We need a spirit level for people who put up steel studs and drywall, often before the site lighting is in. It should stick to the stud by magnets, so both hands are free, and light up its own vials. Reckon on 30,000 a year. It's the trade's two-foot size, so 610 mm overall, and it has to go in the slot of our tool case, which takes 85 x 42 mm. Keep it under 1.25 kg ready to use.

It must show level and plumb to 0.5 mm/m, either way up, and the bubble should move at least 1.5 mm on a 1% slope so people can see it. On a bare upright stud of 0.6 mm steel it should hold twice its own weight. People work into inside corners, so the measuring edge has to get within 2 mm of the corner. The light should run 60 hours on cells that any site shop sells, go on with one gloved finger, and go out by itself if forgotten. It also needs a way to hang on a nail or a tether.

It'll be treated badly. Someone of 90 kg will stand on the middle of it with the ends on blocks half a metre apart. It'll fall a metre onto its end on concrete, and it'll sit in a van at 70 °C. I want the works cost under €25, cells included. How you make it and who supplies what is up to you.

---

**What half a millimetre per metre demands**

Over a beam of nearly 600 mm, 0.5 mm/m is about 0.3 mm, or 0.03°. Reading the same either way up needs two straight, parallel faces and vials that don't move after they are set. The other cases are 900 N at mid-span over 500 mm, a fall of 1 m (1.15 kg x 9.81 x 1 m = 11.3 J) and a hot van.

**A closed beam**

An I-beam is the cheap choice. Even at the full 85 x 42 mm, with 3 mm flanges and a 2.5 mm web, its torsion constant is only about 1,200 mm⁴ (a third of the sum of b·t³). A closed box of 74 x 36 mm with the same walls has roughly 190,000 mm⁴ between its openings (4A²/Σ(s/t), with A near 1,900 mm²). The box also hides wires, cells and board. I take the box.

It is one extrusion in aluminium 6063-T6, 575 mm long, sawn, powder coated and milled. Its webs stand at 15 mm from the mid-plane and draw in to 12 mm at the flanges, so 2.5 mm covers lie inside the 36 mm width. Inside corners of the milled openings are mostly rounded at 3.5 mm, to suit a cutter and to ease the stress at the centre notch.

**Faces milled last, everything else set back**

An extruded bar bows, so the measuring faces are cut after coating and after the openings. The end caps and the centre shroud follow the raw bar, not the cut. They lie 1.4 mm under the milled faces: 0.9 for bow, 0.3 for the bar's height and walls, 0.2 for the moulding. With less, a badly bowed bar could leave a cap standing proud, and the level would rock on it.

**Vials that are set once**

A slope of 1% must move the bubble 1.5 mm, so the barrel's lengthwise radius must be at least 150 mm. I use 186 mm, which gives 186 x 0.01 = 1.86 mm. At 0.5 mm/m the bubble moves only 0.09 mm, so the rings must not wander. Each is a 0.5 mm flat wire in a 0.52 mm groove; a stray of 0.01 mm either way is 0.05 mm/m.

Adjusting screws would let the works correct a vial, but they add parts and can shift in a fall. Instead each acrylic vial has 0.35 mm of room beside it, is turned true against a reference, and is glued. There is one vial for level, in a notch open to the top face, and one for plumb near each end, in a window through both webs.

The bore is a solid of revolution, so it reads alike upside down. Spirit outgrows its acrylic vial by about 0.075% per kelvin: 1.91 ml x 0.00075 x 50 K = 0.07 ml from 20 to 70 °C. The fill leaves over 0.17 ml of air, so the bubble survives.

**Light along the bore**

A lamp behind a plumb vial would block the view from the other side. A 3 mm green LED in each vial's end plug shines along the bore and leaves both sides open. The level vial also gets white film on its flat side.

The three lamps draw 20 mA together (0.06 W at 3 V). Two AAA cells of about 1,000 mAh would last 50 hours and miss the target. Two AA cells give about 90. They lie side by side under a screwed door on the front, and the board sits behind them under a rear panel. The switch alone would light the lamps only while it is held, so a small controller on the board, an ATtiny202, keeps them on after a press. Its firmware, which isn't in the model yet, must put them out at a second press, and by a timer after 30 minutes. The 14 mm silicone button presses a 2.6 N switch after 0.3 mm of play and 0.25 mm of travel.

**Holding on a thin stud**

One magnet would let the level swing about it, so there are two, 271 mm apart. Two would hold an estimated 22 N, just short of twice the level's weight, so a third sits between them, 75 mm left of the middle and clear of the centre notch. Each is a stock 25 x 10 x 5 mm neodymium block between two steel plates that carry the flux to the base. The plates stop 0.1 mm under the milled face, which stays the reference. An ABS carrier holds them, with a shoulder behind the flange wall, so it can't be drawn out of the frame if its glue lets go. The plates themselves are glued in its slots.

**Ends that take a fall and come off**

Fixed caps would keep the beam out of corners. These pull off. A TPE cap is moulded over an ABS core, whose 24 mm tongues slide in the beam's hollow. Four sprung fingers drop bumps into 5 mm holes in the webs. The holes lie 0.6 mm further in than the bumps, so the fingers draw the cap home. The bumps have ramps both ways, so a straight pull frees them.

A tether must hold with the cap off too. If the hang slots ran out through the beam's ends, only their ABS lining would keep the cord in, so each web closes round the slot's outer end with a bridge 8 mm wide. That takes 8 mm off the slot and leaves about 13 mm clear along the level. Taken as plain beams over 35 mm, the two bridges at one end yield at 4 x 170 x (2 x 2.5 x 8²/6)/35 = 1,040 N. A fall of 1 m reaches that only if the tether gives less than 2 x 11.3 J/1,040 N = 22 mm.

**Where the cost target bites**

- One extrusion serves as structure, wire duct and housing.
- One shroud half is used twice, one bezel four times, and one cap fits either end.
- Magnets, cells, LEDs, switch, controller, sockets and screws are stock items.

The four side plates do need four moulds. Left and right differ, and the rear ones take the screw heads while the front ones take the threads.

**Processes**

- Covers, shroud, carriers, bezels, cradles and cap cores are injection moulded in ABS, with skins and walls mostly 1.5 to 2.5 mm and draft on the deep faces.
- Vials are moulded in acrylic, then bored to the barrel and polished, because a mould core couldn't leave a bore that is widest in the middle.
- Pole plates and brass contacts are stamped, and the button is compression moulded.
- The door's M3 screws go into heat-set inserts, because the door is opened again and again. The other screws are tapping screws in plain bosses.

**Order of assembly**

1. Fill and plug the vials and glue in their lamps. Load the magnet carriers. Fit inserts and contacts in the cell housing, and button and board in the button panel.
2. Slide the carriers along inside the beam into their ovals, the middle one first, and glue them.
3. Fit the rear shroud half, the level vial and the front half. Set the vial true and glue it.
4. Glue in the cradles. Set the plumb vials and glue them.
5. Add bezels and side plates, and drive eight screws from the rear.
6. Fit the cell housing from the front. Plug the leads into the board behind the frame, close the button panel and drive four screws.
7. Add cells and door, then push on the caps.

**Check against the brief**

The model below has the screwed door and no pull-out cell pack; the buyer's answer on the cells must be in before release.

- Length 610 mm: met, 575 + 2 x 17.5 mm.
- Case slot 85 x 42 mm: met, 74 x 36 mm over everything.
- Mass under 1.25 kg: not shown yet. The estimate is 1.15 kg with cells, only 8% under, so the parts must be summed, with the extrusion's walls at their thickest, before release.
- 0.5 mm/m, either way up: to be tested. It rests on the last milling cut and on the setting of the vials.
- Bubble travel of 1.5 mm at 1%: met, 1.86 mm.
- Twice its weight on a stud: to be tested. Three inserts at an estimated 55 N, with friction 0.2, give 33 N against 22.6 N needed.
- Within 2 mm of a corner: met with a cap off. Only a moulding stub of up to 0.5 mm stands past the beam's end.
- 60 hours: met by calculation, about 1,800 mAh from alkaline AA cells / 20 mA = 90 hours.
- Gloved finger: to be tested, with a click estimated at 3.3 N.
- Light goes out by itself: open until the controller's firmware, with its 30-minute timer, is written and tested.
- Nail or tether: met for a nail, by a lined slot at each end, about 13 mm clear with a 3.5 mm nick for the nail. For a tether that must catch a fall, to be drop-tested: by the sum above, the bridges stand a fall of 1 m on a tether that gives 22 mm or more.
- 90 kg at mid-span: to be tested. The notch corner is estimated at 110 MPa under 1,000 N over 550 mm, a harder case, and the alloy yields from 170 MPa.
- Fall of 1 m on the end: to be tested.
- 70 °C: missed by the cells. Alkaline AA cells are usually rated to about 54 °C and may leak, so they should come out first. I know of no AA cell in site shops that is rated to 70 °C. A question to the buyer: will undoing two screws each time do, or must the cells sit in a pack that pulls out by hand? The vials' air space is enough; their welds and the glue are to be tested.
- €25: not costed. Parts, moulds and labour must be priced at 30,000 a year before release. The shared mouldings, the single extrusion and the stock parts serve it.

Three weak spots stay open. The electrics aren't sealed against water; the buyer must say whether the level will be used in the rain, and if so, door and panel need seals, and the board a coating, because water also gets in at the beam's ends. A hard glancing blow can knock a cap off, because the caps pull off by hand; if one comes off in the drop tests, the bumps need steeper ramps on the way out. And a badly bowed bar may keep some coat on a measuring face, and is then scrap; a limit on bow must be agreed with the extruder, and the scrap priced in.

design.py (build123d, millimetres) builds the pieces and their assembly, and ends with product, the parts list, where each made piece names the folder of its shop programs. Part 1 of 2:

FILE: design.py
"""Lighted magnetic box level, 610 mm. 

Frame and covers are drawn from the middle of the level: x along it, y toward the base, z out of its side."""
from functools import cache
from itertools import pairwise
from math import atan, degrees, hypot, pi, radians, tan

from build123d import *


LENGTH, HEIGHT, WIDTH = 610, 74, 36
CAP_L = 17.5
END, TOP, SIDE = LENGTH / 2 - CAP_L, HEIGHT / 2, WIDTH / 2
DRAFT, CORE_DRAFT, GAP, FIT = 0.6, 1, 0.1, 0.15  # FIT: play on each side of a moulding
SLANT = tan(radians(30))  # all slanted edges
BEAD_R, BEAD_GRIP = 0.5, 0.04  # crush beads take up a moulding's play in the frame
GATE_ROOM, GATE_FLAT = 0.8, 0.5  # a gate's stub, up to 0.5 high, lies in a pocket of the next piece, or on a flat of its own

# Frame: two flanges, and between them webs that bulge out from a neck
FLANGE_T, FLANGE_EDGE = 5.5, 0.8
NECK_Y, NECK_Z, CREASE_Y, WEB_Z = 28.8, 12, 19.5, 15
FRAME_WALL, FLANGE_WALL, HOLLOW_Z = 2.5, 3, 12.8
HOLLOW_Y = TOP - FLANGE_WALL
BEVEL = (WEB_Z - NECK_Z) / (NECK_Y - CREASE_Y)
# Caps and shroud follow the raw bar, and lie under its milled faces by a bow of 0.9, 0.3 on height and walls, and 0.2 on a moulding
SET_BACK = 1.4

# Covers: side plates, battery housing and button panel
SKIN, WALL, COVER_Y = 2.5, 1.8, 29.2
FACE_Z = WEB_Z + SKIN
COVER_BEVEL, COVER_LAND = 3, 0.6
COVER_RELIEF, ROOT_R = 0.8, 0.8  # a cover's back edge clears the round in the frame's neck
LEFT_EDGE, BAY_EDGE, RIGHT_EDGE = -165, 38, 150  # where the slanted edges cross the middle line
SLOT_Y, SLOT_KNEE, SLOT_EDGE, SLOT_CORNER = 17.3, 10.7, 256.8, 4
SLOT_FLARE, SLOT_END_FLARE, SLOT_THROAT_Z, NAIL_D = 5, 3.5, 12, 3.5
SLOT_BRIDGE = 8  # what each web keeps between a slot and the frame's end: it holds a tether
SLOT_END = END - SLOT_BRIDGE - 0.3
GATE_Y, GATE_W, GATE_T = 17.4, 2, 1.6  # a side plate's gate, on its end
SINK_D, SEAT_Z = 6.2, 14.6
BOSS_D, BOSS_HOLE, COLLAR_D, COLLAR_HOLE, CLEAR_D, PILOT_D = 6.2, 6.6, 8.4, 8.8, 3.4, 2.4
PLATE_SCREWS = [(x, y) for x in (-28, 28) for y in (-15, 15)]  # round each plumb vial, from the rear

# Vials and their windows
PLUMB_X = {-1: -210, 1: 200}
LEVEL_Y = -26
VIAL_W, VIAL_L, BORE_D, RING_PITCH = 15, 38, 9.8, 13
BORE_L, BARREL_R = 30, 186  # the bubble moves 2 mm at 10.75 mm/m
BORE_END_D = BORE_D - BORE_L ** 2 / (4 * BARREL_R)
PLUG_D, PLUG_T, SPIGOT_D, RIDGE_R, RIDGE_H = 11.5, 1.5, 8.4, 4.8, 0.4
RING_R, RING_W, RING_T, RING_ARC = 4.9, 0.5, 0.2, 350
GROOVE_W, GROOVE_R = RING_W + 0.02, RING_R + RING_T / 2  # a ring of flat wire fills it, flush with the bore, and strays by 0.05 mm/m at most
BUBBLE_L, FILL_ML = 11.5, 1.91  # the fill leaves 185 mm3 of air at 20 C, and 100 at 80 C
SET_ROOM = 0.35  # beside a vial: it is turned true, by up to 0.5 degrees either way, before its glue cures
BEZEL_R, BEZEL_RIM, EYE_R, FLAT, SURROUND_R = 25.2, 2, 17, 3.2, 28  # FLAT: what the flats take off a radius
LIP_R, LIP_T, EYE_Z, CRADLE_R, CRADLE_BEAD_X = 26.2, 1.2, 8, 25.5, 8
STOP_X, STOP_W, LEDGE_Y, LEDGE_T = 23.8, 20, 17.3, 1.5  # a cradle lands on two stops in the rear web, and its vial on two ledges
LED_D, LED_L, LED_LEG, LED_PITCH, LED_SUNK, LED_BED = 3, 5.2, 4, 2.5, 2.4, 4.2  # each lamp sits in its vial's plug, and shines along the bore
SPRUE_D = LED_BED - 0.8  # the gate stub on a vial's closed end: it stays clear of the cradle's groove and the shroud's bed as the vial is turned
REFLECTOR_W, REFLECTOR_T, REFLECTOR_R = 14, 0.15, 1  # white film behind the level vial

# Centre notch and shroud; heights are taken from the top face
NOTCH_X, NOTCH_H, NOTCH_R, SHROUD_EDGE_Z = 40.5, 25.5, 3.5, 15.7
SCOOP = [(8.5, 20.5, 14.5), (FACE_Z, 27.5, 19.3)]  # z, half width at the top face, height
FACET = [(7.5, 23, 12), (SIDE, 38.5, 12)]
SCOOP_LEAN, FACET_LEAN = 0.5, 1.35
SHROUD_EDGE_ANGLE, RAMP_X = 35, 43  # it ramps up to the vial
SHROUD_WALL, SHROUD_FLOOR, SCOOP_WALL = 2.2, 4.4, 3.5
EAR_X, EAR_H, EAR_R, KEY_H = 21.5, 14.2, 1, 22.5  # behind the shroud's lip, two ears of each web make the notch a dovetail
FLOOR_BEAD_X, FLANK_BEAD_H = 17, 17
PEG_X, PEG_H, PEG_D, PEG_L = 21.2, 20, 2, 3  # a peg of each half enters the other

# Magnet inserts; each pulls with about 55 N on a steel stud 0.6 thick
MAGNET_X, OVAL_L, OVAL_W = 135.5, 46, 18
MAGNETS = (-MAGNET_X, MAGNET_X, -75)  # the third lies clear of the centre notch
POLE_L, POLE_T = 28, 2.28
POLE_H, POLE_R, MAGNET_L, MAGNET_W, MAGNET_H, CARRIER_WALL, SHOULDER_L = 7, 1.2, 25, 10, 5, 1.5, 54
SHOULDER_GLUE = 0.5  # takes up the wall's tolerance
OVAL_LEAD = 0.5  # pushed along inside the frame, an insert draws itself into its oval, against a steel jig that sets the poles under the base
SHOULDER_Z = GAP - FLANGE_WALL - SHOULDER_GLUE

# Battery bay, from its own middle; it takes two IEC R6 (AA) cells, 14.5 x 50.5
BAY_X, BAY_SCREW_X, BAY_SCREW_Y = 95, 47.3, 14
BAY_L, BAY_W = 63, 36  # the webs are opened only as far as tray and board need
BAY_SCREWS = [(s * BAY_SCREW_X - t * BAY_SCREW_Y * SLANT, t * BAY_SCREW_Y) for s, t in ((-1, -1), (1, -1), (1, 1), (-1, 1))]
DOOR_X, DOOR_Y, DOOR_KNEE, DOOR_SCREW_X, DOOR_T = 40.5, 23, 14, 33, 1.5
DOOR_SCREWS = [(-DOOR_SCREW_X, 0), (DOOR_SCREW_X, 0)]
PRY_Y, PRY_L, PRY_W = -7, 8.5, 1.8  # the notch where a nail lifts the door
DOOR_RIB_PITCH, DOOR_RIB_H = 30, 0.3
DOOR_GATE_W, DOOR_GATE_LAP = 4, 1  # a pad for the gate, under the door's long edge
DOOR_SINK_D = 6.3  # countersink for ISO 7046 M3
DOOR_PAD, INSERT_D, INSERT_HOLE_L, INSERT_BOSS_L = 0.8, 4, 6, 7.5  # M3 heat-set inserts under pads of the door
INSERT_Z = FACE_Z - DOOR_T - DOOR_PAD
CELL_D, CELL_L, CELL_Y = 14.3, 50.3, 7.9
TRAY_X, TRAY_Y, TRAY_Z, RIB_T, SLIT = 28.7, 15.3, 0.9, 1.2, 1
GUARD_X, GUARD_T, GUARD_W, GUARD_RAMP, FIN_T = 26.5, 1.65, 5.6, 0.55, 1.4
CONTACT_T, CONTACT_W, CONTACT_H, CONTACT_R, PIP_D, PIP_H, TAG_W, TAG_L, TAG_HOLE = 0.46, 14, CELL_D, 0.4, 2.2, 1, 3.2, 6.5, 1.5
SPRING_D, SPRING_WIRE, SPRING_FREE = 5.5, 0.5, 10  # 4.7 to 6.4 N on any R6 cell
TAG_Y = TAG_W / 2 - CONTACT_H / 2 - TAG_L
FOLD_Y, FOLD_L = CONTACT_T - CONTACT_H / 2 - WALL, 0.75 * pi * CONTACT_T  # a tag's bend starts inside its slit
CELL_Z = TRAY_Z + CELL_D / 2
SPRING_L = 2 * (TRAY_X - CONTACT_T) - PIP_H - CELL_L

# Board and button, behind the rear panel
BOARD_L, BOARD_W, BOARD_T, BOARD_R, BOARD_Z, BOARD_SCREW_X, BOARD_HOLE = 54, 32, 1.6, 2, 6.4, 16, 2.4
BOARD_BOSS_D, BOARD_PILOT_D = 5, 1.8
SOCKET_Y, SOCKET_L, SOCKET_W, SOCKET_H, SOCKET_PITCH = 9, 4.2, 4.25, 3.4, 1.25  # Molex PicoBlade, two ways
PLUG_IN, PLUG_OUT, PLUG_GRIP = 2.8, 1.2, 0.04  # a lead's plug, in its socket and out of it
CORNERS = {"left": (1, 1), "centre": (1, -1), "right": (-1, 1), "cells": (-1, -1)}  # where each lead is plugged in
SWITCH_W, SWITCH_H, SWITCH_BODY_H, SWITCH_TRAVEL = 6, 5, 3.5, 0.25
BUTTON_D, STEM_R, STOP_R, RIM_R, MEMBRANE_T = 14, 1.75, (5.8, 8), (10.5, 12), 0.5  # 40 Shore A: with the switch, it clicks at about 3.3 N
BUTTON_PLAY, BUTTON_STROKE, RIM_SQUEEZE = 0.3, 1, 0.9
BUTTON_ROOM = WEB_Z - BOARD_Z - BOARD_T
VENT, VENT_D = (-9.2, 0), 1.5  # lets the air out from under the button
CONTROLLER_X = 22.5  # between a board screw's boss and two sockets

# End cap: z runs out from the frame's end, x across the level
CAP_Y, CAP_SHOULDER, CAP_NOSE_Y, CAP_EDGE = TOP - SET_BACK, 9.8, 22, 1.8
CHANNEL_X, CHANNEL_Y, CHANNEL_Z, BRIDGE_Z, BLOCK_Y, BLOCK_Z = 10, 32.5, 3.5, 8, 21.5, 13
POCKET_X, POCKET_W, POCKET_L, POCKET_PITCH = 13.1, 3.4, 11.8, 14.4
CORNER_POCKET_Y = CAP_Y - 1.4 - POCKET_L / 2
POCKET_DEPTH, CORNER_POCKET_DEPTH = 11, 4
RECESS, RECESS_FALL = [(7, 32), (12.5, 21)], 0.11
FIELD, FIELD_DEPTH = [(-4.5, -4.5), (4.5, -4.5), (4.5, 2), (0, 5), (-4.5, 2)], 0.6  # five-sided, in the end face
CORE_T, CORE_INSET, CORE_PLAY, PRONG_L, PRONG_LEAD, FINGER_W, FINGER_T = 2, 1.2, 0.3, 24, 1.2, 6.5, 2.5
CORE_Y = CAP_Y - 0.8  # the rubber covers the core's edge
CORE_RIB_X, CORE_RIB_Y, CORE_RIB_T, CORE_BEAD_X = 3.2, 15.5, 1.6, 10.5
CATCH_Y, CATCH_Z, CATCH_D, CATCH_H = 24, 18, 5, 1.2  # 0.9 deep in the web, with ramps both ways: the user pulls a cap off
CATCH_DRAW = 0.6  # the hole lies further in than the bump: each finger stays bent by 0.3, and draws the cap home

UP = (Align.CENTER, Align.CENTER, Align.MIN)
DOWN = (Align.CENTER, Align.CENTER, Align.MAX)


def level_at(z):
    return Plane.XY.offset(z)


def both_ways(points):
    """A half outline and its mirror image in y."""
    return points + [(x, -y) for x, y in reversed(points)]


def web_z(y):
    return WEB_Z - BEVEL * max(abs(y) - CREASE_Y, 0)


def chevron(x, knee, y):
    """Where a slanted edge through x lies at the height y; it turns back at its knee."""
    return x - SLANT * (2 * knee - y if y / knee > 1 else y)


# ---- outlines that several pieces share

FLANGE = [(SIDE - FLANGE_EDGE, TOP), (SIDE, TOP - FLANGE_EDGE), (SIDE, TOP - FLANGE_T)]
WEB = [(NECK_Z, NECK_Y), (WEB_Z, CREASE_Y)]
COVER_FACE = [(web_z(COVER_Y) + SKIN, COVER_Y), (FACE_Z, CREASE_Y)]
COVER_BACK = [(COVER_FACE[0][0] - COVER_RELIEF, COVER_Y), (web_z(NECK_Y - COVER_RELIEF), NECK_Y - COVER_RELIEF), (WEB_Z, CREASE_Y)]


def section(quarter=FLANGE + WEB, inset=0):
    with BuildSketch() as outline:
        Polygon(*both_ways([(0, quarter[0][1])] + quarter)[::-1], align=None)
        mirror(about=Plane.YZ)
        if inset:
            offset(amount=-inset, kind=Kind.INTERSECTION)
    return outline.sketch


def frame_section(quarter=FLANGE + WEB):
    with BuildSketch() as outline:
        add(section(quarter))
        fillet([v for v in outline.vertices() if abs(abs(v.Y) - NECK_Y) < GAP], ROOT_R)
        with BuildSketch(mode=Mode.SUBTRACT) as hollow:
            add(section(inset=FRAME_WALL))
            fillet([v for v in hollow.vertices() if abs(v.X) < NECK_Z], ROOT_R + FRAME_WALL)
            Rectangle(2 * HOLLOW_Z, 2 * HOLLOW_Y, mode=Mode.INTERSECT)
            fillet([v for v in hollow.vertices() if abs(v.X) > HOLLOW_Z - GAP], 0.5)
    return outline.sketch


def beam(outline, reach=END):
    with BuildPart() as bar:
        with BuildSketch(Plane.ZY):
            add(outline)
        extrude(amount=reach, both=True)
    return bar.part


def window(radius, corner=0, half_width=TOP):
    """A plumb window: round, with two flats."""
    with BuildSketch() as outline:
        Circle(radius)
        Rectangle(2 * half_width, 2 * (radius - FLAT), mode=Mode.INTERSECT)
        if corner:
            fillet([v for v in outline.vertices() if abs(v.Y) > 1], corner)
    return outline.sketch


def hang_slot(end, inset=0):
    """The mouth of a hang slot; the left one is the right one turned round."""
    x, corner = SLOT_END + inset * (1 - SLOT_END_FLARE / SLOT_FLARE), SLOT_CORNER
    with BuildSketch() as outline:
        Polygon((x - corner, -SLOT_Y), (x, corner - SLOT_Y), (x, SLOT_Y - corner), (x - corner, SLOT_Y),
                *[(chevron(SLOT_EDGE, SLOT_KNEE, y), y) for y in (SLOT_Y, SLOT_KNEE, -SLOT_Y)], align=None)
        if inset:
            offset(amount=-inset, kind=Kind.INTERSECTION)
    return outline.sketch.rotate(Axis.Z, 90 - 90 * end)


def trapezoid(half, height, lean, below=5):
    """An outline that stands on the level's top face."""
    with BuildSketch() as outline:
        Polygon(*[(s * (half - lean * h), h - TOP) for s, h in ((-1, -below), (1, -below), (1, height), (-1, height))], align=None)
    return outline.sketch


def notch(gap=0):
    """The dovetailed notch that the shroud is keyed in."""
    with BuildSketch() as outline:
        add(trapezoid(NOTCH_X + gap, EAR_H + gap, SLANT, below=14))
        add(trapezoid(EAR_X - SLANT * EAR_H + gap, KEY_H + gap, -SLANT, below=0))
        _, ears, floor = outline.vertices().group_by(Axis.Y)
        fillet(floor + [v for v in ears if abs(v.X) > EAR_X + 1], NOTCH_R)
        fillet([v for v in ears if abs(v.X) < EAR_X + 1], EAR_R)
    return outline.sketch


def plate_screws(end):
    return [(PLUMB_X[end] + x, y) for x, y in PLATE_SCREWS]


def frame_openings(side):
    """What is milled through the front (1) or the rear (-1) web, by name."""
    openings = {"centre notch": notch(FIT), "battery bay": RectangleRounded(BAY_L, BAY_W, NOTCH_R, mode=Mode.PRIVATE).moved(Pos(BAY_X, 0))}
    for end, name in ((-1, "left"), (1, "right")):
        openings[f"{name} plumb window"] = window(CRADLE_R + FIT, NOTCH_R, TOP if side > 0 else STOP_X).moved(Pos(PLUMB_X[end], 0))
        with BuildSketch() as slot:
            add(hang_slot(end, -0.4))
            fillet(slot.vertices(), NOTCH_R)
        openings[f"{name} hang slot"] = slot.sketch
    return openings


def frame_holes(side):
    """What is drilled through a web, by diameter. The front one also lets the door's bosses and the plumb lamps pass."""
    plates, bay = plate_screws(-1) + plate_screws(1), [(BAY_X + x, y) for x, y in BAY_SCREWS]
    ways_in = [(BAY_X + x, y) for x, y in DOOR_SCREWS] + [(x, FLAT - CRADLE_R) for x in PLUMB_X.values()]
    return {COLLAR_HOLE: bay + ways_in if side > 0 else plates, BOSS_HOLE: plates if side > 0 else bay,
            CATCH_D: [(end * (END - CATCH_Z - CATCH_DRAW), y) for end in (-1, 1) for y in (-CATCH_Y, CATCH_Y)]}


# ---- frame

def make_frame():
    with BuildPart() as frame:
        add(beam(frame_section()))
        for side in (1, -1):
            with BuildSketch():
                add(list(frame_openings(side).values()))
                for d, places in frame_holes(side).items():
                    with Locations(places):
                        Circle(d / 2)
            extrude(amount=WIDTH, dir=(0, 0, side), mode=Mode.SUBTRACT)
        with BuildSketch(Plane.XZ.offset(-TOP)):
            with Locations([(x, 0) for x in MAGNETS]):
                SlotOverall(OVAL_L + 2 * FIT, OVAL_W + 2 * FIT)
        extrude(amount=FLANGE_WALL + 1, mode=Mode.SUBTRACT)
    return frame.part


# ---- covers

def skin(*edges):
    """The sheet that lies on a web, cut off at slanted edges (x, knee, the way cut off, bevel)."""
    over = 2 * SKIN - COVER_LAND
    with BuildSketch() as profile:
        Polygon(*both_ways(COVER_BACK), *both_ways(COVER_FACE)[::-1], align=None)
    with BuildPart() as sheet:
        add(beam(profile.sketch))
        for x0, knee, way, bevel in edges:
            for a, b in pairwise(Vector(chevron(x0, knee, y), y, web_z(y)) for y in (-TOP, -CREASE_Y, CREASE_Y, TOP)):
                with BuildSketch(Plane(a, x_dir=(way, 0, 0), z_dir=(0, -way, 0))):
                    Polygon((0, -1), (LENGTH, -1), (LENGTH, over), (-2 * bevel, over), (0, COVER_LAND), align=None)
                extrude(amount=(b - a).length, dir=(b - a).normalized(), mode=Mode.SUBTRACT)
    return sheet.part


def screwed(cover, places, heads):
    """Bosses that meet in the middle of the frame: the ones with the screw heads, or the ones with the pilot holes."""
    with BuildPart() as part:
        add(cover)
        with BuildSketch(level_at(WEB_Z)):
            with Locations(places):
                Circle(BOSS_D / 2)
        extrude(amount=-WEB_Z, taper=DRAFT)
        steps = [(WEB_Z, COLLAR_D, -SKIN, Mode.ADD), (FACE_Z, SINK_D, SEAT_Z - FACE_Z, Mode.SUBTRACT)] if heads else []
        for z, d, height, mode in steps + [(0, CLEAR_D if heads else PILOT_D, SEAT_Z, Mode.SUBTRACT)]:
            with BuildSketch(level_at(z)):
                with Locations(places):
                    Circle(d / 2)
            extrude(amount=height, taper=DRAFT, mode=mode)
    return part.part


def lining(end):
    """The outside of a hang slot's lining."""
    with BuildPart() as part:
        with BuildSketch(level_at(WEB_Z)):
            add(hang_slot(end, -0.2))
        with BuildSketch(level_at(SLOT_THROAT_Z - 0.6)):
            add(hang_slot(end, SLOT_FLARE - 2))
        with BuildSketch():
            add(hang_slot(end, SLOT_FLARE - 1.85))
        loft(ruled=True)
        with BuildSketch(level_at(WEB_Z)):
            with Locations(nail_at(end)):
                Circle(NAIL_D / 2 + WALL)
        extrude(amount=-WEB_Z, taper=DRAFT)
    return part.part


def nail_at(end):
    return end * (SLOT_END - SLOT_END_FLARE), 0


@cache
def side_plate(end):
    """A side plate without its screw bosses."""
    edge = (LEFT_EDGE, -CREASE_Y, 1, COVER_BEVEL) if end < 0 else (RIGHT_EDGE + GAP, -CREASE_Y, -1, 0)
    with BuildPart() as surround:
        with BuildSketch(level_at(NECK_Z)):
            add(window(SURROUND_R + 1))
        extrude(amount=FACE_Z - NECK_Z, taper=10)
        add(beam(section()), mode=Mode.SUBTRACT)
    with BuildPart() as plate:
        add([skin(edge), lining(end), surround.part.moved(Pos(PLUMB_X[end], 0))])
        for radius, top in ((BEZEL_R + FIT, FACE_Z), (LIP_R + 2 * FIT, WEB_Z + LIP_T)):
            with BuildSketch():
                with Locations((PLUMB_X[end], 0)):
                    add(window(radius))
            extrude(amount=top, mode=Mode.SUBTRACT)
        for z, inset in ((FACE_Z, 0), (SLOT_THROAT_Z, SLOT_FLARE), (0, SLOT_FLARE + 0.15)):
            with BuildSketch(level_at(z)):
                add(hang_slot(end, inset))
        loft(ruled=True, mode=Mode.SUBTRACT)
        with BuildSketch(level_at(FACE_Z)):
            with Locations(nail_at(end)):
                Circle(NAIL_D / 2)
        extrude(amount=-FACE_Z, taper=DRAFT, mode=Mode.SUBTRACT)
    return plate.part


def make_front_left_plate():
    return screwed(side_plate(-1), plate_screws(-1), heads=False)


def make_front_right_plate():
    return screwed(side_plate(1), plate_screws(1), heads=False)


def make_rear_left_plate():
    return screwed(side_plate(-1), plate_screws(-1), heads=True).mirror(Plane.YZ)


def make_rear_right_plate():
    return screwed(side_plate(1), plate_screws(1), heads=True).mirror(Plane.YZ)


def bay_cover():
    return skin((BAY_EDGE - BAY_X, CREASE_Y, -1, COVER_BEVEL), (RIGHT_EDGE - GAP - BAY_X, -CREASE_Y, 1, 0))


def door_leaf(gap=0):
    edge = [(chevron(DOOR_X + gap, -DOOR_KNEE, y), y) for y in (-DOOR_Y - gap, -DOOR_KNEE, DOOR_Y + gap)]
    with BuildPart() as leaf:
        with BuildSketch():
            Polygon(*edge, *[(-x, -y) for x, y in edge], align=None)
        extrude(amount=SIDE)
        add(skin(), mode=Mode.INTERSECT)
        add(skin().moved(Pos(0, 0, -DOOR_T)), mode=Mode.SUBTRACT)
    return leaf.part

def make_battery_housing():
    wall_x = GUARD_X + GUARD_T + SLIT
    with BuildPart() as ribs:
        with BuildSketch(level_at(TRAY_Z)):
            with GridLocations(2 * GUARD_X + GUARD_T, TRAY_Y, 2, 3):  # guards hold a contact's edges, and keep a reversed cell off its pip
                Rectangle(GUARD_T, GUARD_W)
            with GridLocations(2 * TRAY_X + RIB_T, 2 * CELL_Y, 2, 2):  # a pad backs each pip
                Rectangle(RIB_T, GUARD_W)
            with Locations((TRAY_X, 0)):  # a fin parts the two terminals
                Rectangle(2 * SLIT, FIN_T)
        extrude(amount=CONTACT_H, taper=DRAFT)
        with BuildSketch(Plane.XZ):  # the guards ramp up to the tray's mouth, and lead a cell's shoulder in
            Polygon(*[(s * (GUARD_X + k * GUARD_RAMP), CELL_Z + k * CELL_D / 2) for s, k in ((-1, 0), (1, 0), (1, 1), (-1, 1))], align=None)
        extrude(amount=2 * TRAY_Y, both=True, mode=Mode.SUBTRACT)
        with BuildSketch(level_at(TRAY_Z)):  # the divider between the cells
            Rectangle(2 * GUARD_X + GUARD_T, RIB_T)
        extrude(amount=CELL_D / 2, taper=DRAFT)
    with BuildPart() as room:
        with BuildSketch(level_at(TRAY_Z)):
            Rectangle(2 * wall_x, 2 * TRAY_Y)
        extrude(amount=FACE_Z, taper=-DRAFT)
        add(ribs.part, mode=Mode.SUBTRACT)
    with BuildPart() as housing:
        add(screwed(bay_cover(), BAY_SCREWS, heads=True))
        with BuildSketch(level_at(WEB_Z)):
            RectangleRounded(2 * (TRAY_X + 2), 2 * (TRAY_Y + 2), 2)
        extrude(amount=TRAY_Z - WALL - WEB_Z, taper=DRAFT)
        with BuildSketch(level_at(WEB_Z)):
            with Locations(DOOR_SCREWS):
                Circle(INSERT_D)
        extrude(amount=-INSERT_BOSS_L, taper=DRAFT)
        add([door_leaf(2 * GAP), room.part], mode=Mode.SUBTRACT)
        with Locations([(x, y, INSERT_Z) for x, y in DOOR_SCREWS]):
            Cylinder(DOOR_SINK_D / 2 + 2 * GAP, DOOR_PAD, align=UP, mode=Mode.SUBTRACT)
            Cylinder(INSERT_D / 2, INSERT_HOLE_L, align=DOWN, mode=Mode.SUBTRACT)
        with Locations(Location((chevron(DOOR_X, -DOOR_KNEE, PRY_Y), PRY_Y, FACE_Z), degrees(atan(SLANT)))):
            Box(2 * PRY_W, PRY_L, DOOR_T, align=DOWN, mode=Mode.SUBTRACT)
        with GridLocations(0, 2 * (DOOR_Y + 2 * GAP - DOOR_GATE_LAP), 1, 2):  # windows in the ledge take the door's gate stub, either way round
            Box(DOOR_GATE_W + 2 * GATE_ROOM, 2 * DOOR_GATE_LAP, FACE_Z, align=UP, mode=Mode.SUBTRACT)
        with Locations([(s * (TRAY_X - SLIT / 2), y, TRAY_Z) for s, y in ((1, -CELL_Y), (1, CELL_Y), (-1, 0))]):  # slits for the tags
            Box(SLIT, TAG_W + 2 * CONTACT_R, WALL, align=DOWN, mode=Mode.SUBTRACT)
    return housing.part


def make_battery_door():
    with BuildPart() as door:
        add(door_leaf())
        with Locations([(x, y, INSERT_Z) for x, y in DOOR_SCREWS]):
            Cylinder(DOOR_SINK_D / 2, DOOR_PAD, align=UP)
        with Locations([(x, y, FACE_Z) for x, y in DOOR_SCREWS]):
            CounterSinkHole(CLEAR_D / 2, DOOR_SINK_D / 2, counter_sink_angle=90)
        with Locations((0, 0, FACE_Z - DOOR_T)), GridLocations(DOOR_RIB_PITCH, 0, 2, 1):  # ribs keep the cells down
            Box(RIB_T, 2 * TRAY_Y - 4 * GAP, DOOR_RIB_H, align=DOWN)
        with Locations((0, DOOR_Y - DOOR_GATE_LAP / 2, web_z(DOOR_Y) + SKIN - DOOR_T)):  # the gate's pad
            Box(DOOR_GATE_W, DOOR_GATE_LAP, DOOR_T / 2, align=UP)
    return door.part


BOARD_SCREWS = [(-BOARD_SCREW_X, 0), (BOARD_SCREW_X, 0)]


def make_button_panel():
    with BuildPart() as panel:
        add(screwed(bay_cover(), BAY_SCREWS, heads=False).mirror(Plane.YZ))
        with BuildSketch(level_at(WEB_Z)):
            with Locations(BOARD_SCREWS):
                Circle(BOARD_BOSS_D / 2)
        extrude(amount=-BUTTON_ROOM, taper=DRAFT)
        with BuildSketch(level_at(BOARD_Z + BOARD_T)):
            with Locations(BOARD_SCREWS):
                Circle(BOARD_PILOT_D / 2)
        extrude(amount=BUTTON_ROOM, taper=DRAFT, mode=Mode.SUBTRACT)
        Cylinder(BUTTON_D / 2 + 2 * FIT, SIDE, align=UP, mode=Mode.SUBTRACT)
    return panel.part


# ---- vials

def bore():
    end_r = BORE_END_D / 2
    with BuildPart() as barrel:
        with BuildSketch(Plane.XZ):
            with BuildLine():
                Polyline((end_r, BORE_L / 2), (0, BORE_L / 2), (0, -BORE_L / 2), (end_r, -BORE_L / 2))
                ThreePointArc((end_r, -BORE_L / 2), (BORE_D / 2, 0), (end_r, BORE_L / 2))
            make_face()
        revolve(axis=Axis.Z)
    return barrel.part


def vial_block(lens):
    """A vial's outside: square, or on one side round, which enlarges the bubble."""
    with BuildPart() as block:
        with BuildSketch():
            Circle(VIAL_W / 2)
            if lens:
                Trapezoid(VIAL_W, VIAL_W / 2, 90 - DRAFT, align=(Align.CENTER, Align.MIN))
            else:
                Rectangle(VIAL_W, VIAL_W)
        extrude(amount=VIAL_L / 2, both=True)
    return block.part


def vial_body(lens):
    with BuildPart() as vial:
        add(vial_block(lens))
        add(bore(), mode=Mode.SUBTRACT)
        with Locations((0, 0, VIAL_L / 2)):  # seat for the plug
            CounterBoreHole(BORE_END_D / 2, PLUG_D / 2 + FIT, PLUG_T + RIDGE_H, (VIAL_L - BORE_L) / 2)
        with Locations((0, 0, -RING_PITCH / 2), (0, 0, RING_PITCH / 2)):
            Cylinder(GROOVE_R, GROOVE_W, mode=Mode.SUBTRACT)
    return vial.part


def make_plumb_vial():
    return vial_body(lens=False)


def make_level_vial():
    return vial_body(lens=True)


def make_vial_plug():
    with BuildPart() as plug:
        Cylinder(PLUG_D / 2, PLUG_T, align=UP)
        split(bisect_by=Plane.YZ.offset(PLUG_D / 2 - GATE_FLAT), keep=Keep.BOTTOM)  # the flat for the gate
        Cylinder(SPIGOT_D / 2, (VIAL_L - BORE_L) / 2 - PLUG_T - RIDGE_H, align=DOWN)
        with Locations((0, 0, PLUG_T)):
            Hole(LED_D / 2 + GAP, LED_SUNK)
        with BuildSketch(Plane.XZ):  # the weld melts this ridge flat and seals all round; it is drawn as moulded
            with Locations((RIDGE_R, 0)):
                Trapezoid(2 * RIDGE_H, RIDGE_H, 55, align=(Align.CENTER, Align.MIN), rotation=180)
        revolve(axis=Axis.Z)
    return plug.part


def make_vial_ring():
    with BuildPart() as ring:
        with BuildSketch(Plane.XZ):
            with Locations((RING_R, 0)):
                Rectangle(RING_T, RING_W)
        revolve(axis=Axis.Z, revolution_arc=RING_ARC)
    return ring.part


def make_reflector():
    with BuildPart() as film:
        with BuildSketch():
            RectangleRounded(REFLECTOR_W, BORE_L, REFLECTOR_R)
        extrude(amount=REFLECTOR_T)
    return film.part


def make_spirit(upright):
    """The fill; its bubble stands at the upper end of an upright vial, and between the rings of a level one."""
    air = bore().volume - 1000 * FILL_ML
    with BuildPart() as bubble:
        r = (0.75 * air / pi) ** (1 / 3) if upright else (1.5 * air / pi / BUBBLE_L) ** 0.5
        with BuildSketch(Plane.XZ):
            Ellipse(r, r if upright else BUBBLE_L / 2)
            split(bisect_by=Plane.YZ)
        revolve(axis=Axis.Z)
    with BuildPart() as spirit:
        add(bore())
        with Locations((0, 0, r - BORE_L / 2 - FIT) if upright else (0, BORE_D / 2 - r + FIT, 0)):
            add(bubble.part, mode=Mode.SUBTRACT)
    return spirit.part


def funnel(wall=0):
    """A bezel's funnel, or what lies a wall outside it."""
    depth = FACE_Z - EYE_Z
    with BuildPart() as cone:
        with BuildSketch(Plane((0, 0, FACE_Z), x_dir=(1, 0, 0), z_dir=(0, 0, -1))):
            add(window(BEZEL_R - BEZEL_RIM + wall))
        extrude(amount=depth, taper=degrees(atan((BEZEL_R - BEZEL_RIM - EYE_R) / depth)))
    return cone.part


def make_bezel():
    with BuildPart() as bezel:
        add(funnel(BEZEL_RIM - GAP))
        for radius, height in ((BEZEL_R, SKIN), (LIP_R, LIP_T)):
            with BuildSketch(level_at(WEB_Z)):
                add(window(radius))
            extrude(amount=height)
        split(bisect_by=Plane.YZ.offset(LIP_R - GATE_FLAT), keep=Keep.BOTTOM)  # the lip's flat for the gate
        add(funnel(), mode=Mode.SUBTRACT)
    return bezel.part


def cradle_eye():
    """The opening in a cradle: the vial is seen through it, and stands in it on its closed end."""
    with BuildSketch() as outline:
        add(window(EYE_R))
        with Locations((0, FIT - SET_ROOM)):
            Rectangle(VIAL_W + 2 * SET_ROOM, VIAL_L + 2 * SET_ROOM)
    return outline.sketch


def make_vial_cradle():
    with BuildPart() as cradle:
        with BuildSketch():  # once the rim lies on its stops, glue is run round it in both webs
            add(window(CRADLE_R, NOTCH_R))
        extrude(amount=WEB_Z - 2 * FIT, taper=DRAFT)
        with BuildSketch(level_at(WEB_Z)):
            add(window(CRADLE_R - 1.5, 2))
        extrude(amount=WALL / 2 - WEB_Z, taper=CORE_DRAFT, mode=Mode.SUBTRACT)
        with BuildSketch():
            add(window(EYE_R + WALL))
            Rectangle(VIAL_W + 2 * WALL, 2 * (CRADLE_R - FLAT - 1))
        extrude(amount=VIAL_W / 2, taper=CORE_DRAFT)
        bead_y = CRADLE_R - FLAT + FIT + BEAD_GRIP - BEAD_R  # three beads on the windows' flats keep it from turning
        with Locations((-CRADLE_BEAD_X, -bead_y), (CRADLE_BEAD_X, -bead_y), (0, bead_y)):
            Cylinder(BEAD_R, WEB_Z - 1, align=UP)
        mirror(about=Plane.XY)
        with BuildSketch(level_at(VIAL_W / 2)):
            add(cradle_eye())
        extrude(amount=-VIAL_W, taper=DRAFT, mode=Mode.SUBTRACT)
        with BuildSketch(level_at(-VIAL_W / 2)):  # the vial's ledges
            Rectangle(VIAL_W + WALL, 2 * (CRADLE_R - FLAT - 1))
            Rectangle(2 * VIAL_W, 2 * LEDGE_Y, mode=Mode.SUBTRACT)
        extrude(amount=-LEDGE_T)
        with Locations((0, 0, FRAME_WALL - WEB_Z)):  # notches for the stops
            Box(3 * CRADLE_R, STOP_W, FRAME_WALL, align=DOWN, mode=Mode.SUBTRACT)
        with BuildSketch(Plane.XZ):  # way in for the lamp
            with Locations((0, -LED_BED / 2)):
                Trapezoid(LED_BED + 2 * FIT, WEB_Z + LED_BED / 2, 90 + DRAFT, align=(Align.CENTER, Align.MIN))
        extrude(amount=CRADLE_R, mode=Mode.SUBTRACT)
        with BuildSketch(level_at(VIAL_W / 2)):  # way in for the gate stub on the vial's closed end
            with Locations((0, VIAL_L / 2)):
                Rectangle(LED_BED, 2 * GATE_ROOM)
        extrude(amount=-(VIAL_W + LED_BED) / 2, taper=DRAFT, mode=Mode.SUBTRACT)
    return cradle.part


def scoop():
    """The funnel through which the level vial is read."""
    with BuildPart() as view:
        for rows, lean in (([(0, *SCOOP[0][1:])] + SCOOP, SCOOP_LEAN), (FACET, FACET_LEAN)):
            for z, half, height in rows:
                with BuildSketch(level_at(z)):
                    add(trapezoid(half, height, lean))
            loft(ruled=True)
    return view.part


def make_shroud_half():
    """Keyed in the notch, with a lip glued on the web. The halves close round the vial, which is then turned true and glued from the open side."""
    vial_h = LEVEL_Y + TOP - VIAL_W / 2
    seat_x, seat_h, seat_z = VIAL_L / 2 + SET_ROOM, vial_h + VIAL_W + SET_ROOM, VIAL_W / 2 + GAP
    bulge = beam(section(FLANGE + COVER_FACE))
    with BuildSketch() as lip:
        add(trapezoid(NOTCH_X, NOTCH_H, SLANT))
        fillet(lip.vertices().group_by(Axis.Y)[-1], NOTCH_R)
    with BuildPart() as edge:  # the bevel round the part that stands proud of the web
        with Locations((0, 0, SHROUD_EDGE_Z)):
            Box(3 * NOTCH_X, 2 * NECK_Y, SKIN, align=UP)
        with BuildSketch(level_at(SHROUD_EDGE_Z)):
            add(lip.sketch)
        extrude(amount=SKIN, taper=SHROUD_EDGE_ANGLE, mode=Mode.SUBTRACT)
    with BuildPart() as web:  # the rebate behind the lip
        add(beam(section()))
        with BuildSketch(level_at(SIDE)):
            add(notch())
        extrude(amount=-SIDE, taper=DRAFT, mode=Mode.SUBTRACT)
    with BuildPart() as hollow:
        with BuildSketch():
            add(trapezoid(NOTCH_X - 1.2 * SHROUD_WALL, EAR_H - SHROUD_WALL, SLANT, below=-SHROUD_FLOOR))
            add(trapezoid(VIAL_L / 2 + WALL, NOTCH_H, 0), mode=Mode.SUBTRACT)
            add(trapezoid(seat_x, seat_h, 0, below=-TOP - LEVEL_Y))
        extrude(amount=FACE_Z - SCOOP_WALL, taper=DRAFT)
        add(bulge.moved(Pos(0, 0, -SKIN)), mode=Mode.INTERSECT)
        add(scoop().moved(Pos(0, 0, -SCOOP_WALL)), mode=Mode.SUBTRACT)
    with BuildPart() as seat:  # its chamfer reaches over the ends of the vial's round side
        with BuildSketch():
            add(trapezoid(seat_x, seat_h, 0, below=SET_ROOM - vial_h))
        extrude(amount=seat_z, taper=DRAFT)
        chamfer(seat.edges().filter_by(Axis.X).group_by(Axis.Z)[-1].sort_by(Axis.Y)[0], 0.55 * seat_z)
    with BuildPart() as shroud:
        with BuildSketch(level_at(SIDE)):
            add(lip.sketch)
            add(trapezoid(RAMP_X, vial_h, (RAMP_X - VIAL_L / 2) / vial_h), mode=Mode.SUBTRACT)
            split(bisect_by=Plane.XZ.offset(TOP - SET_BACK), keep=Keep.BOTTOM)
        extrude(amount=-SIDE, taper=DRAFT)
        add(bulge, mode=Mode.INTERSECT)
        add([edge.part, web.part, hollow.part, scoop(), seat.part], mode=Mode.SUBTRACT)
        with Locations((0, LEVEL_Y)):  # bed for the lamp and its wires
            Cylinder(LED_BED / 2, 2 * NOTCH_X, rotation=(0, 90, 0), mode=Mode.SUBTRACT)
        sunk = BEAD_R - BEAD_GRIP  # beads under the ears press two more on the notch's milled floor, which is the datum
        beads = [(FLOOR_BEAD_X, KEY_H + FIT - sunk), (EAR_X + FIT + SLANT * (FLANK_BEAD_H - EAR_H) - sunk * hypot(1, SLANT), FLANK_BEAD_H)]
        with Locations([(s * x, h - TOP) for s in (-1, 1) for x, h in beads]):
            Cylinder(BEAD_R, WEB_Z, align=UP)
        with Locations((PEG_X, PEG_H - TOP)):
            Cylinder(PEG_D / 2, PEG_L - 2 * FIT, align=DOWN)
        with Locations((-PEG_X, PEG_H - TOP)):
            Hole((PEG_D + FIT) / 2, PEG_L)
    return shroud.part


# ---- magnet inserts: z = 0 is their face, GAP under the base

POLE_Y = (MAGNET_W + POLE_T) / 2


def make_magnet_carrier():
    with BuildPart() as carrier:
        with BuildSketch(level_at(SHOULDER_Z)):
            SlotOverall(OVAL_L, OVAL_W)
        extrude(amount=-SHOULDER_Z, taper=DRAFT)
        chamfer(carrier.edges().group_by(Axis.Z)[-1], OVAL_LEAD)
        with BuildSketch(level_at(SHOULDER_Z)):  # the shoulder is bedded in glue behind the frame's wall
            RectangleRounded(SHOULDER_L, OVAL_W, 3)
        extrude(amount=-WALL)
        with BuildSketch(level_at(SHOULDER_Z)):
            SlotOverall(OVAL_L, OVAL_W)
        extrude(amount=-SHOULDER_Z - POLE_H, taper=DRAFT)
        with BuildSketch(level_at(-POLE_H)):
            SlotOverall(OVAL_L - 2 * CARRIER_WALL, OVAL_W - 2 * CARRIER_WALL)
        extrude(amount=POLE_H - CARRIER_WALL, taper=CORE_DRAFT, mode=Mode.SUBTRACT)
        with Locations((0, -POLE_Y), (0, POLE_Y)):
            Box(POLE_L + 2 * FIT, POLE_T + 2 * GAP, CARRIER_WALL, align=DOWN, mode=Mode.SUBTRACT)
    return carrier.part


def make_pole_plate():
    with BuildPart() as pole:
        with BuildSketch():
            RectangleRounded(POLE_L, POLE_H, POLE_R)
        extrude(amount=POLE_T)
    return pole.part


# ---- end caps

FINGER = Location((web_z(CATCH_Y) - (FRAME_WALL + CORE_PLAY) * hypot(1, BEVEL), CATCH_Y), degrees(atan(BEVEL)))


def core_outline(inset=0):
    with BuildSketch() as outline:
        add(section(inset=CORE_INSET + inset))
        Rectangle(WIDTH, 2 * (CORE_Y - inset), mode=Mode.INTERSECT)
    return outline.sketch


def core_head():
    with BuildPart() as head:
        with BuildSketch():  # bears on the frame's end
            add(core_outline())
        extrude(amount=CORE_T)
        with BuildSketch():
            Rectangle(2 * CHANNEL_X + 1, 2 * BLOCK_Y)
        extrude(amount=BLOCK_Z, taper=DRAFT)
        fillet(head.faces().sort_by(Axis.Z)[-1].edges().filter_by(Axis.X), 1.2)
    return head.part


def make_cap_core():
    with BuildPart() as finger:  # springs aside, and its bump drops into a hole of the web
        with BuildSketch():
            Rectangle(FINGER_T, FINGER_W, align=(Align.MAX, Align.CENTER))
        extrude(amount=-PRONG_L, taper=DRAFT)
        chamfer(finger.edges().group_by(Axis.Z)[0].sort_by(Axis.X)[-1], PRONG_LEAD)
        with BuildSketch(Plane.YZ.offset(-CORE_PLAY)):
            with Locations((0, -CATCH_Z)):
                Circle(CATCH_D / 2 + CORE_PLAY)
        extrude(amount=CATCH_H + CORE_PLAY, taper=45)
    tongue_y = HOLLOW_Y - FIT
    with BuildPart() as tongue:  # in the hollow of a flange; two deep ribs carry a blow on the cap's corner, two beads grip the wall
        with BuildSketch():
            with Locations((0, tongue_y)):
                Rectangle(2 * (HOLLOW_Z - FIT), WALL, align=(Align.CENTER, Align.MAX))
            with Locations((-CORE_RIB_X, CORE_RIB_Y), (CORE_RIB_X, CORE_RIB_Y)):
                Rectangle(CORE_RIB_T, tongue_y - CORE_RIB_Y, align=(Align.CENTER, Align.MIN))
        extrude(amount=-PRONG_L, taper=DRAFT)
        with Locations([(x, HOLLOW_Y + BEAD_GRIP - BEAD_R) for x in (-CORE_BEAD_X, CORE_BEAD_X)]):
            Cylinder(BEAD_R, PRONG_L, align=DOWN)
        with BuildSketch(level_at(-PRONG_L)):  # the lead-in
            Rectangle(2 * (HOLLOW_Z - PRONG_LEAD), 2 * (HOLLOW_Y - PRONG_LEAD))
        extrude(amount=PRONG_L, taper=-20, mode=Mode.INTERSECT)
    with BuildPart() as hollow:  # the ribs run on through the block
        with BuildSketch():
            RectangleRounded(2 * (CHANNEL_X - CORE_T) + 1, 2 * (BLOCK_Y - CORE_T), 1)
            with GridLocations(2 * CORE_RIB_X, 0, 2, 1):
                Rectangle(CORE_RIB_T, HEIGHT, mode=Mode.SUBTRACT)
        extrude(amount=BLOCK_Z - CORE_T, taper=DRAFT)
    with BuildPart() as core:
        with Locations(FINGER):
            add(finger.part)
        mirror(about=Plane.YZ)
        add(tongue.part)
        mirror(about=Plane.XZ)
        add(core_head() - hollow.part)
        with BuildSketch(level_at(BLOCK_Z)):
            Polygon(*FIELD, align=None)
        extrude(amount=-FIELD_DEPTH, mode=Mode.SUBTRACT)
    return core.part


def cap_recess():
    """The sunken field in a cap's side: it carries on the side plate's shape, and deepens toward the rim."""
    with BuildPart() as recess:
        with BuildSketch():
            Polygon(*both_ways([(SIDE + 2, TOP - FLANGE_T + 0.9), FLANGE[-1]] + COVER_FACE), align=None)
        extrude(amount=CAP_L, dir=(-RECESS_FALL, 0, 1))
        with BuildSketch(Plane.ZY):
            Polygon(*both_ways([(0, RECESS[0][1])] + RECESS), align=None)
        extrude(amount=WIDTH, both=True, mode=Mode.INTERSECT)
    return recess.part


def gate_pockets():
    """Room in a cap's seat for the side plates' gate stubs; there are four, so that the cap goes on either way round."""
    with BuildPart() as pockets:
        with BuildSketch():
            with GridLocations(2 * WEB_Z + GATE_T, 2 * GATE_Y, 2, 2):
                Rectangle(GATE_T + 2 * FIT, 2 * GATE_W)
        extrude(amount=GATE_ROOM, taper=CORE_DRAFT)
    return pockets.part

def make_end_cap():
    with BuildPart() as channel:
        with BuildSketch(level_at(CAP_L)):
            Rectangle(2 * CHANNEL_X, HEIGHT + 2)
        extrude(amount=CHANNEL_Z - CAP_L, taper=DRAFT)
        with BuildSketch(Plane.ZY):  # the bridge between the rails
            Polygon((0, CHANNEL_Y - 0.2), (BRIDGE_Z, CHANNEL_Y), (BRIDGE_Z, CHANNEL_Y + 1), (BRIDGE_Z - 2.5, TOP), (0, HEIGHT), align=None)
        extrude(amount=SIDE, both=True, mode=Mode.SUBTRACT)
        add(channel.part.mirror(Plane.XZ), mode=Mode.INTERSECT)
    with BuildPart() as corner_pockets:
        with BuildSketch(level_at(CAP_L)):
            with GridLocations(2 * POCKET_X, 2 * CORNER_POCKET_Y, 2, 2):
                Rectangle(POCKET_W, POCKET_L)
        extrude(amount=-CAP_L, taper=DRAFT)
        with BuildSketch(Plane.ZY):
            Polygon(*both_ways([(CAP_L, CAP_Y), (CAP_SHOULDER - CORNER_POCKET_DEPTH, CAP_Y), (CAP_L - CORNER_POCKET_DEPTH, CAP_NOSE_Y)]), align=None)
        extrude(amount=SIDE, both=True, mode=Mode.INTERSECT)
    with BuildPart() as cap:
        with BuildSketch(Plane.ZY):
            Polygon(*both_ways([(0, CAP_Y), (CAP_SHOULDER, CAP_Y - 0.15), (CAP_L, CAP_NOSE_Y)]), align=None)
        extrude(amount=SIDE, both=True)
        chamfer([e for e in cap.edges() if abs(e.center().X) > 1 and e.center().Z > CAP_SHOULDER], CAP_EDGE)
        with BuildSketch():
            add(section([(SIDE - FLANGE_EDGE, CAP_Y), (SIDE + 1, CAP_Y - FLANGE_EDGE - 1)]))
        extrude(amount=CAP_L, taper=DRAFT, mode=Mode.INTERSECT)
        with BuildSketch(level_at(CAP_L)):
            with GridLocations(2 * POCKET_X, POCKET_PITCH, 2, 3):
                Rectangle(POCKET_W, POCKET_L)
        extrude(amount=-POCKET_DEPTH, taper=DRAFT, mode=Mode.SUBTRACT)
        add([channel.part, corner_pockets.part, cap_recess(), cap_recess().mirror(Plane.YZ), core_head(), gate_pockets()], mode=Mode.SUBTRACT)
    return cap.part


# ---- light

TERMINAL_PIPS, BRIDGE_PIPS = [(0, 0)], [(-CELL_Y, 0), (CELL_Y, 0)]


def contact_blank(pips):
    """A stamped plate with a tag, and a pip for each cell: the plus pole bears on it, or a spring sits round it."""
    with BuildPart() as plate:
        with BuildSketch() as flat:
            Rectangle(CONTACT_W + 2 * pips[-1][0], CONTACT_H)
            Rectangle(TAG_W, CONTACT_H / 2 + TAG_L, align=(Align.CENTER, Align.MAX))
            fillet(flat.vertices(), CONTACT_R)
            with Locations((0, TAG_Y)):  # for the die's pilot
                Circle(TAG_HOLE / 2, mode=Mode.SUBTRACT)
        extrude(amount=CONTACT_T)
        for z, mode in ((CONTACT_T, Mode.ADD), (0, Mode.SUBTRACT)):
            with Locations([(x, y, z) for x, y in pips]):
                Cone(PIP_D / 2 + PIP_H, PIP_D / 2, PIP_H, align=UP, mode=mode)
    return plate.part


def folded(blank):
    """A contact as fitted: its tag is folded flat against the back of the tray's floor, and keeps it down."""
    hinge = Axis((0, FOLD_Y, 2 * CONTACT_T), (-1, 0, 0))
    tip = blank.split(Plane.XZ.offset(FOLD_L - FOLD_Y)).moved(Pos(0, FOLD_L)).rotate(hinge, 90)
    with BuildPart() as contact:
        add(blank)
        split(bisect_by=Plane.XZ.offset(-FOLD_Y), keep=Keep.BOTTOM)
        revolve(contact.faces().sort_by(Axis.Y)[0], hinge, 90)
        add(tip)
    return contact.part


def make_cell_terminal():
    return folded(contact_blank(TERMINAL_PIPS))


def make_cell_bridge():
    return folded(contact_blank(BRIDGE_PIPS))


def make_cell_spring():
    with BuildPart() as spring:
        Cylinder(SPRING_D / 2, SPRING_L, align=UP)
        Cylinder(SPRING_D / 2 - SPRING_WIRE, SPRING_L, align=UP, mode=Mode.SUBTRACT)
    return spring.part


def make_board():
    with BuildPart() as board:
        with BuildSketch():
            RectangleRounded(BOARD_L, BOARD_W, BOARD_R)
            with Locations(BOARD_SCREWS):
                Circle(BOARD_HOLE / 2, mode=Mode.SUBTRACT)
            with Locations(VENT):
                Circle(VENT_D / 2, mode=Mode.SUBTRACT)
        extrude(amount=BOARD_T)
    return board.part


def make_button():
    """A key on a membrane. Its rim is squeezed between panel and board; past the click, its collar lands on the board and spares the switch."""
    with BuildPart() as button:
        Cylinder(BUTTON_D / 2, SKIN, align=UP)
        fillet(button.faces().sort_by(Axis.Z)[-1].edges(), 0.6)
        with BuildSketch(Plane.XZ):
            for (inner, outer), depth in (((0, STEM_R), BUTTON_ROOM - SWITCH_H - BUTTON_PLAY), (STOP_R, BUTTON_ROOM - BUTTON_STROKE),
                                          ((STOP_R[1], RIM_R[0]), MEMBRANE_T), (RIM_R, BUTTON_ROOM + RIM_SQUEEZE)):
                with Locations((inner, 0)):
                    Rectangle(outer - inner, depth, align=(Align.MIN, Align.MAX))
        revolve(axis=Axis.Z)
    return button.part


# ---- bought parts

def make_screw(d, length, head_d, head_h, countersunk=False):
    with BuildPart() as screw:
        if countersunk:
            with Locations((0, 0, -head_h)):
                Cone(d / 2, d / 2 + head_h, head_h, align=UP)
            Cylinder(head_d / 2, head_h, align=DOWN, mode=Mode.INTERSECT)
        else:
            Cylinder(head_d / 2, head_h, align=UP)
            fillet(screw.faces().sort_by(Axis.Z)[-1].edges(), 0.4 * head_h)
        Cylinder(d / 2, length - d / 2, align=DOWN)
        with Locations((0, 0, -length)):
            Cone(d / 4, d / 2, d / 2, align=UP)
        with BuildSketch(level_at(0 if countersunk else head_h)):  # cross recess
            Rectangle(d, d / 4)
            Rectangle(d / 4, d)
        extrude(amount=-0.6 * head_h, mode=Mode.SUBTRACT)
    return screw.part


def make_insert():
    with BuildPart() as insert:
        Cylinder(INSERT_D / 2, 4, align=DOWN)
        Hole(1.5)
    return insert.part


def make_magnet():
    with BuildPart() as magnet:
        Box(MAGNET_L, MAGNET_W, MAGNET_H, align=DOWN)
    return magnet.part


def make_cell():
    with BuildPart() as cell:
        Cylinder(CELL_D / 2, CELL_L - 1.2, align=UP)
        chamfer(cell.edges().filter_by(GeomType.CIRCLE), 0.4)
        Cylinder(2.55, CELL_L, align=UP)
    return cell.part


def make_led():
    with BuildPart() as led:
        Cylinder(LED_D / 2, LED_L, align=UP)
        fillet(led.faces().sort_by(Axis.Z)[-1].edges(), 1.4)
        Cylinder(1.9, 1, align=UP)
        with GridLocations(LED_PITCH, 0, 2, 1):
            Box(0.5, 0.5, LED_LEG, align=DOWN)
    return led.part


def make_lead_plug():
    """It stands on the board, with the socket's mouth at x = 0."""
    with BuildPart() as plug:
        with Locations((PLUG_OUT, 0, SOCKET_H / 2)):
            Box(PLUG_IN + PLUG_OUT, SOCKET_W - 1 + PLUG_GRIP, SOCKET_H - 1 + PLUG_GRIP, align=(Align.MAX, Align.CENTER, Align.CENTER))
            Box(PLUG_OUT, SOCKET_W, SOCKET_H - 0.2, align=(Align.MAX, Align.CENTER, Align.CENTER))
    return plug.part


def make_socket():
    with BuildPart() as socket:
        Box(SOCKET_L, SOCKET_W, SOCKET_H, align=(Align.MAX, Align.CENTER, Align.MIN))
        with Locations((-SOCKET_L / 2, 0)):  # solder tabs
            Box(2.2, 7.65, 0.3, align=UP)
        with Locations((-SOCKET_L, 0)), GridLocations(0, SOCKET_PITCH, 1, 2):
            Box(2, 0.3, 0.3, align=UP)
        with Locations((0, 0, SOCKET_H / 2)):
            Box(2 * PLUG_IN, SOCKET_W - 1, SOCKET_H - 1, mode=Mode.SUBTRACT)
    return socket.part


def make_switch_body():
    with BuildPart() as body:
        Box(SWITCH_W, SWITCH_W, SWITCH_BODY_H, align=UP)
        with GridLocations(0, 4.5, 1, 2):
            Box(9, 0.7, 0.3, align=UP)
        with Locations((0, 0, SWITCH_BODY_H)):
            Hole(1.85, 1.3)
    return body.part


def make_controller():
    with BuildPart() as controller:
        Box(3.9, 4.9, 1.6, align=UP)
        with GridLocations(0, 1.27, 1, 4):
            Box(6, 0.4, 0.2, align=UP)
    return controller.part


def make_switch_plunger():
    with BuildPart() as plunger:
        with Locations((0, 0, SWITCH_H)):
            Cylinder(1.75, 2.3, align=DOWN)
    return plunger.part


if __name__ == "__main__":
    front = Pos(0, 0, TOP) * Rot(90, 0, 0)
    flip = Rot(0, 180, 0)
    rear = front * flip
    bay, panel = front * Pos(BAY_X, 0), front * Pos(BAY_X, 0) * flip
    cradles = [front * Pos(x, 0) for x in PLUMB_X.values()]
    vials = [at * Rot(90, 0, 0) for at in cradles] + [front * Pos(0, LEVEL_Y) * Rot(0, 90, 0)]
    leds = [at * Pos(0, 0, VIAL_L / 2 - LED_SUNK + LED_L) * flip for at in vials]
    magnets = [Pos(x, 0, HEIGHT - GAP) for x in MAGNETS]
    caps = [front * Rot(0, 90 * end, 0) * Pos(0, 0, END) for end in (-1, 1)]
    terminals = [bay * Plane((TRAY_X, y, TRAY_Z + CONTACT_H / 2), x_dir=(0, -1, 0), z_dir=(-1, 0, 0)).location for y in (CELL_Y, -CELL_Y)]
    bridge = bay * Plane((-TRAY_X, 0, TRAY_Z + CONTACT_H / 2), x_dir=(0, 1, 0), z_dir=(1, 0, 0)).location
    springs = [bay * Pos(-way * (TRAY_X - CONTACT_T), way * CELL_Y, CELL_Z) * Rot(0, 90 * way, 0) for way in (1, -1)]
    board = panel * Pos(0, 0, BOARD_Z)
    switch = board * Pos(0, 0, BOARD_T)
    sockets = {name: switch * Pos(s * BOARD_L / 2, t * SOCKET_Y) * Rot(0, 0, 90 - 90 * s) for name, (s, t) in CORNERS.items()}

    frame, bezel, cradle, shroud = make_frame(), make_bezel(), make_vial_cradle(), make_shroud_half()
    plumb_vial, plug, ring, plumb_spirit = make_plumb_vial(), make_vial_plug(), make_vial_ring(), make_spirit(True)
    carrier, pole, magnet, cap, core = make_magnet_carrier(), make_pole_plate(), make_magnet(), make_end_cap(), make_cap_core()
    terminal, spring, cell, led, insert = make_cell_terminal(), make_cell_spring(), make_cell(), make_led(), make_insert()
    socket, lead_plug = make_socket(), make_lead_plug()
    cover_screw, board_screw, door_screw = make_screw(2.9, 25, 5.5, 2.4), make_screw(2.2, 8, 4.2, 1.8), make_screw(3, 6, 5.5, 1.65, True)
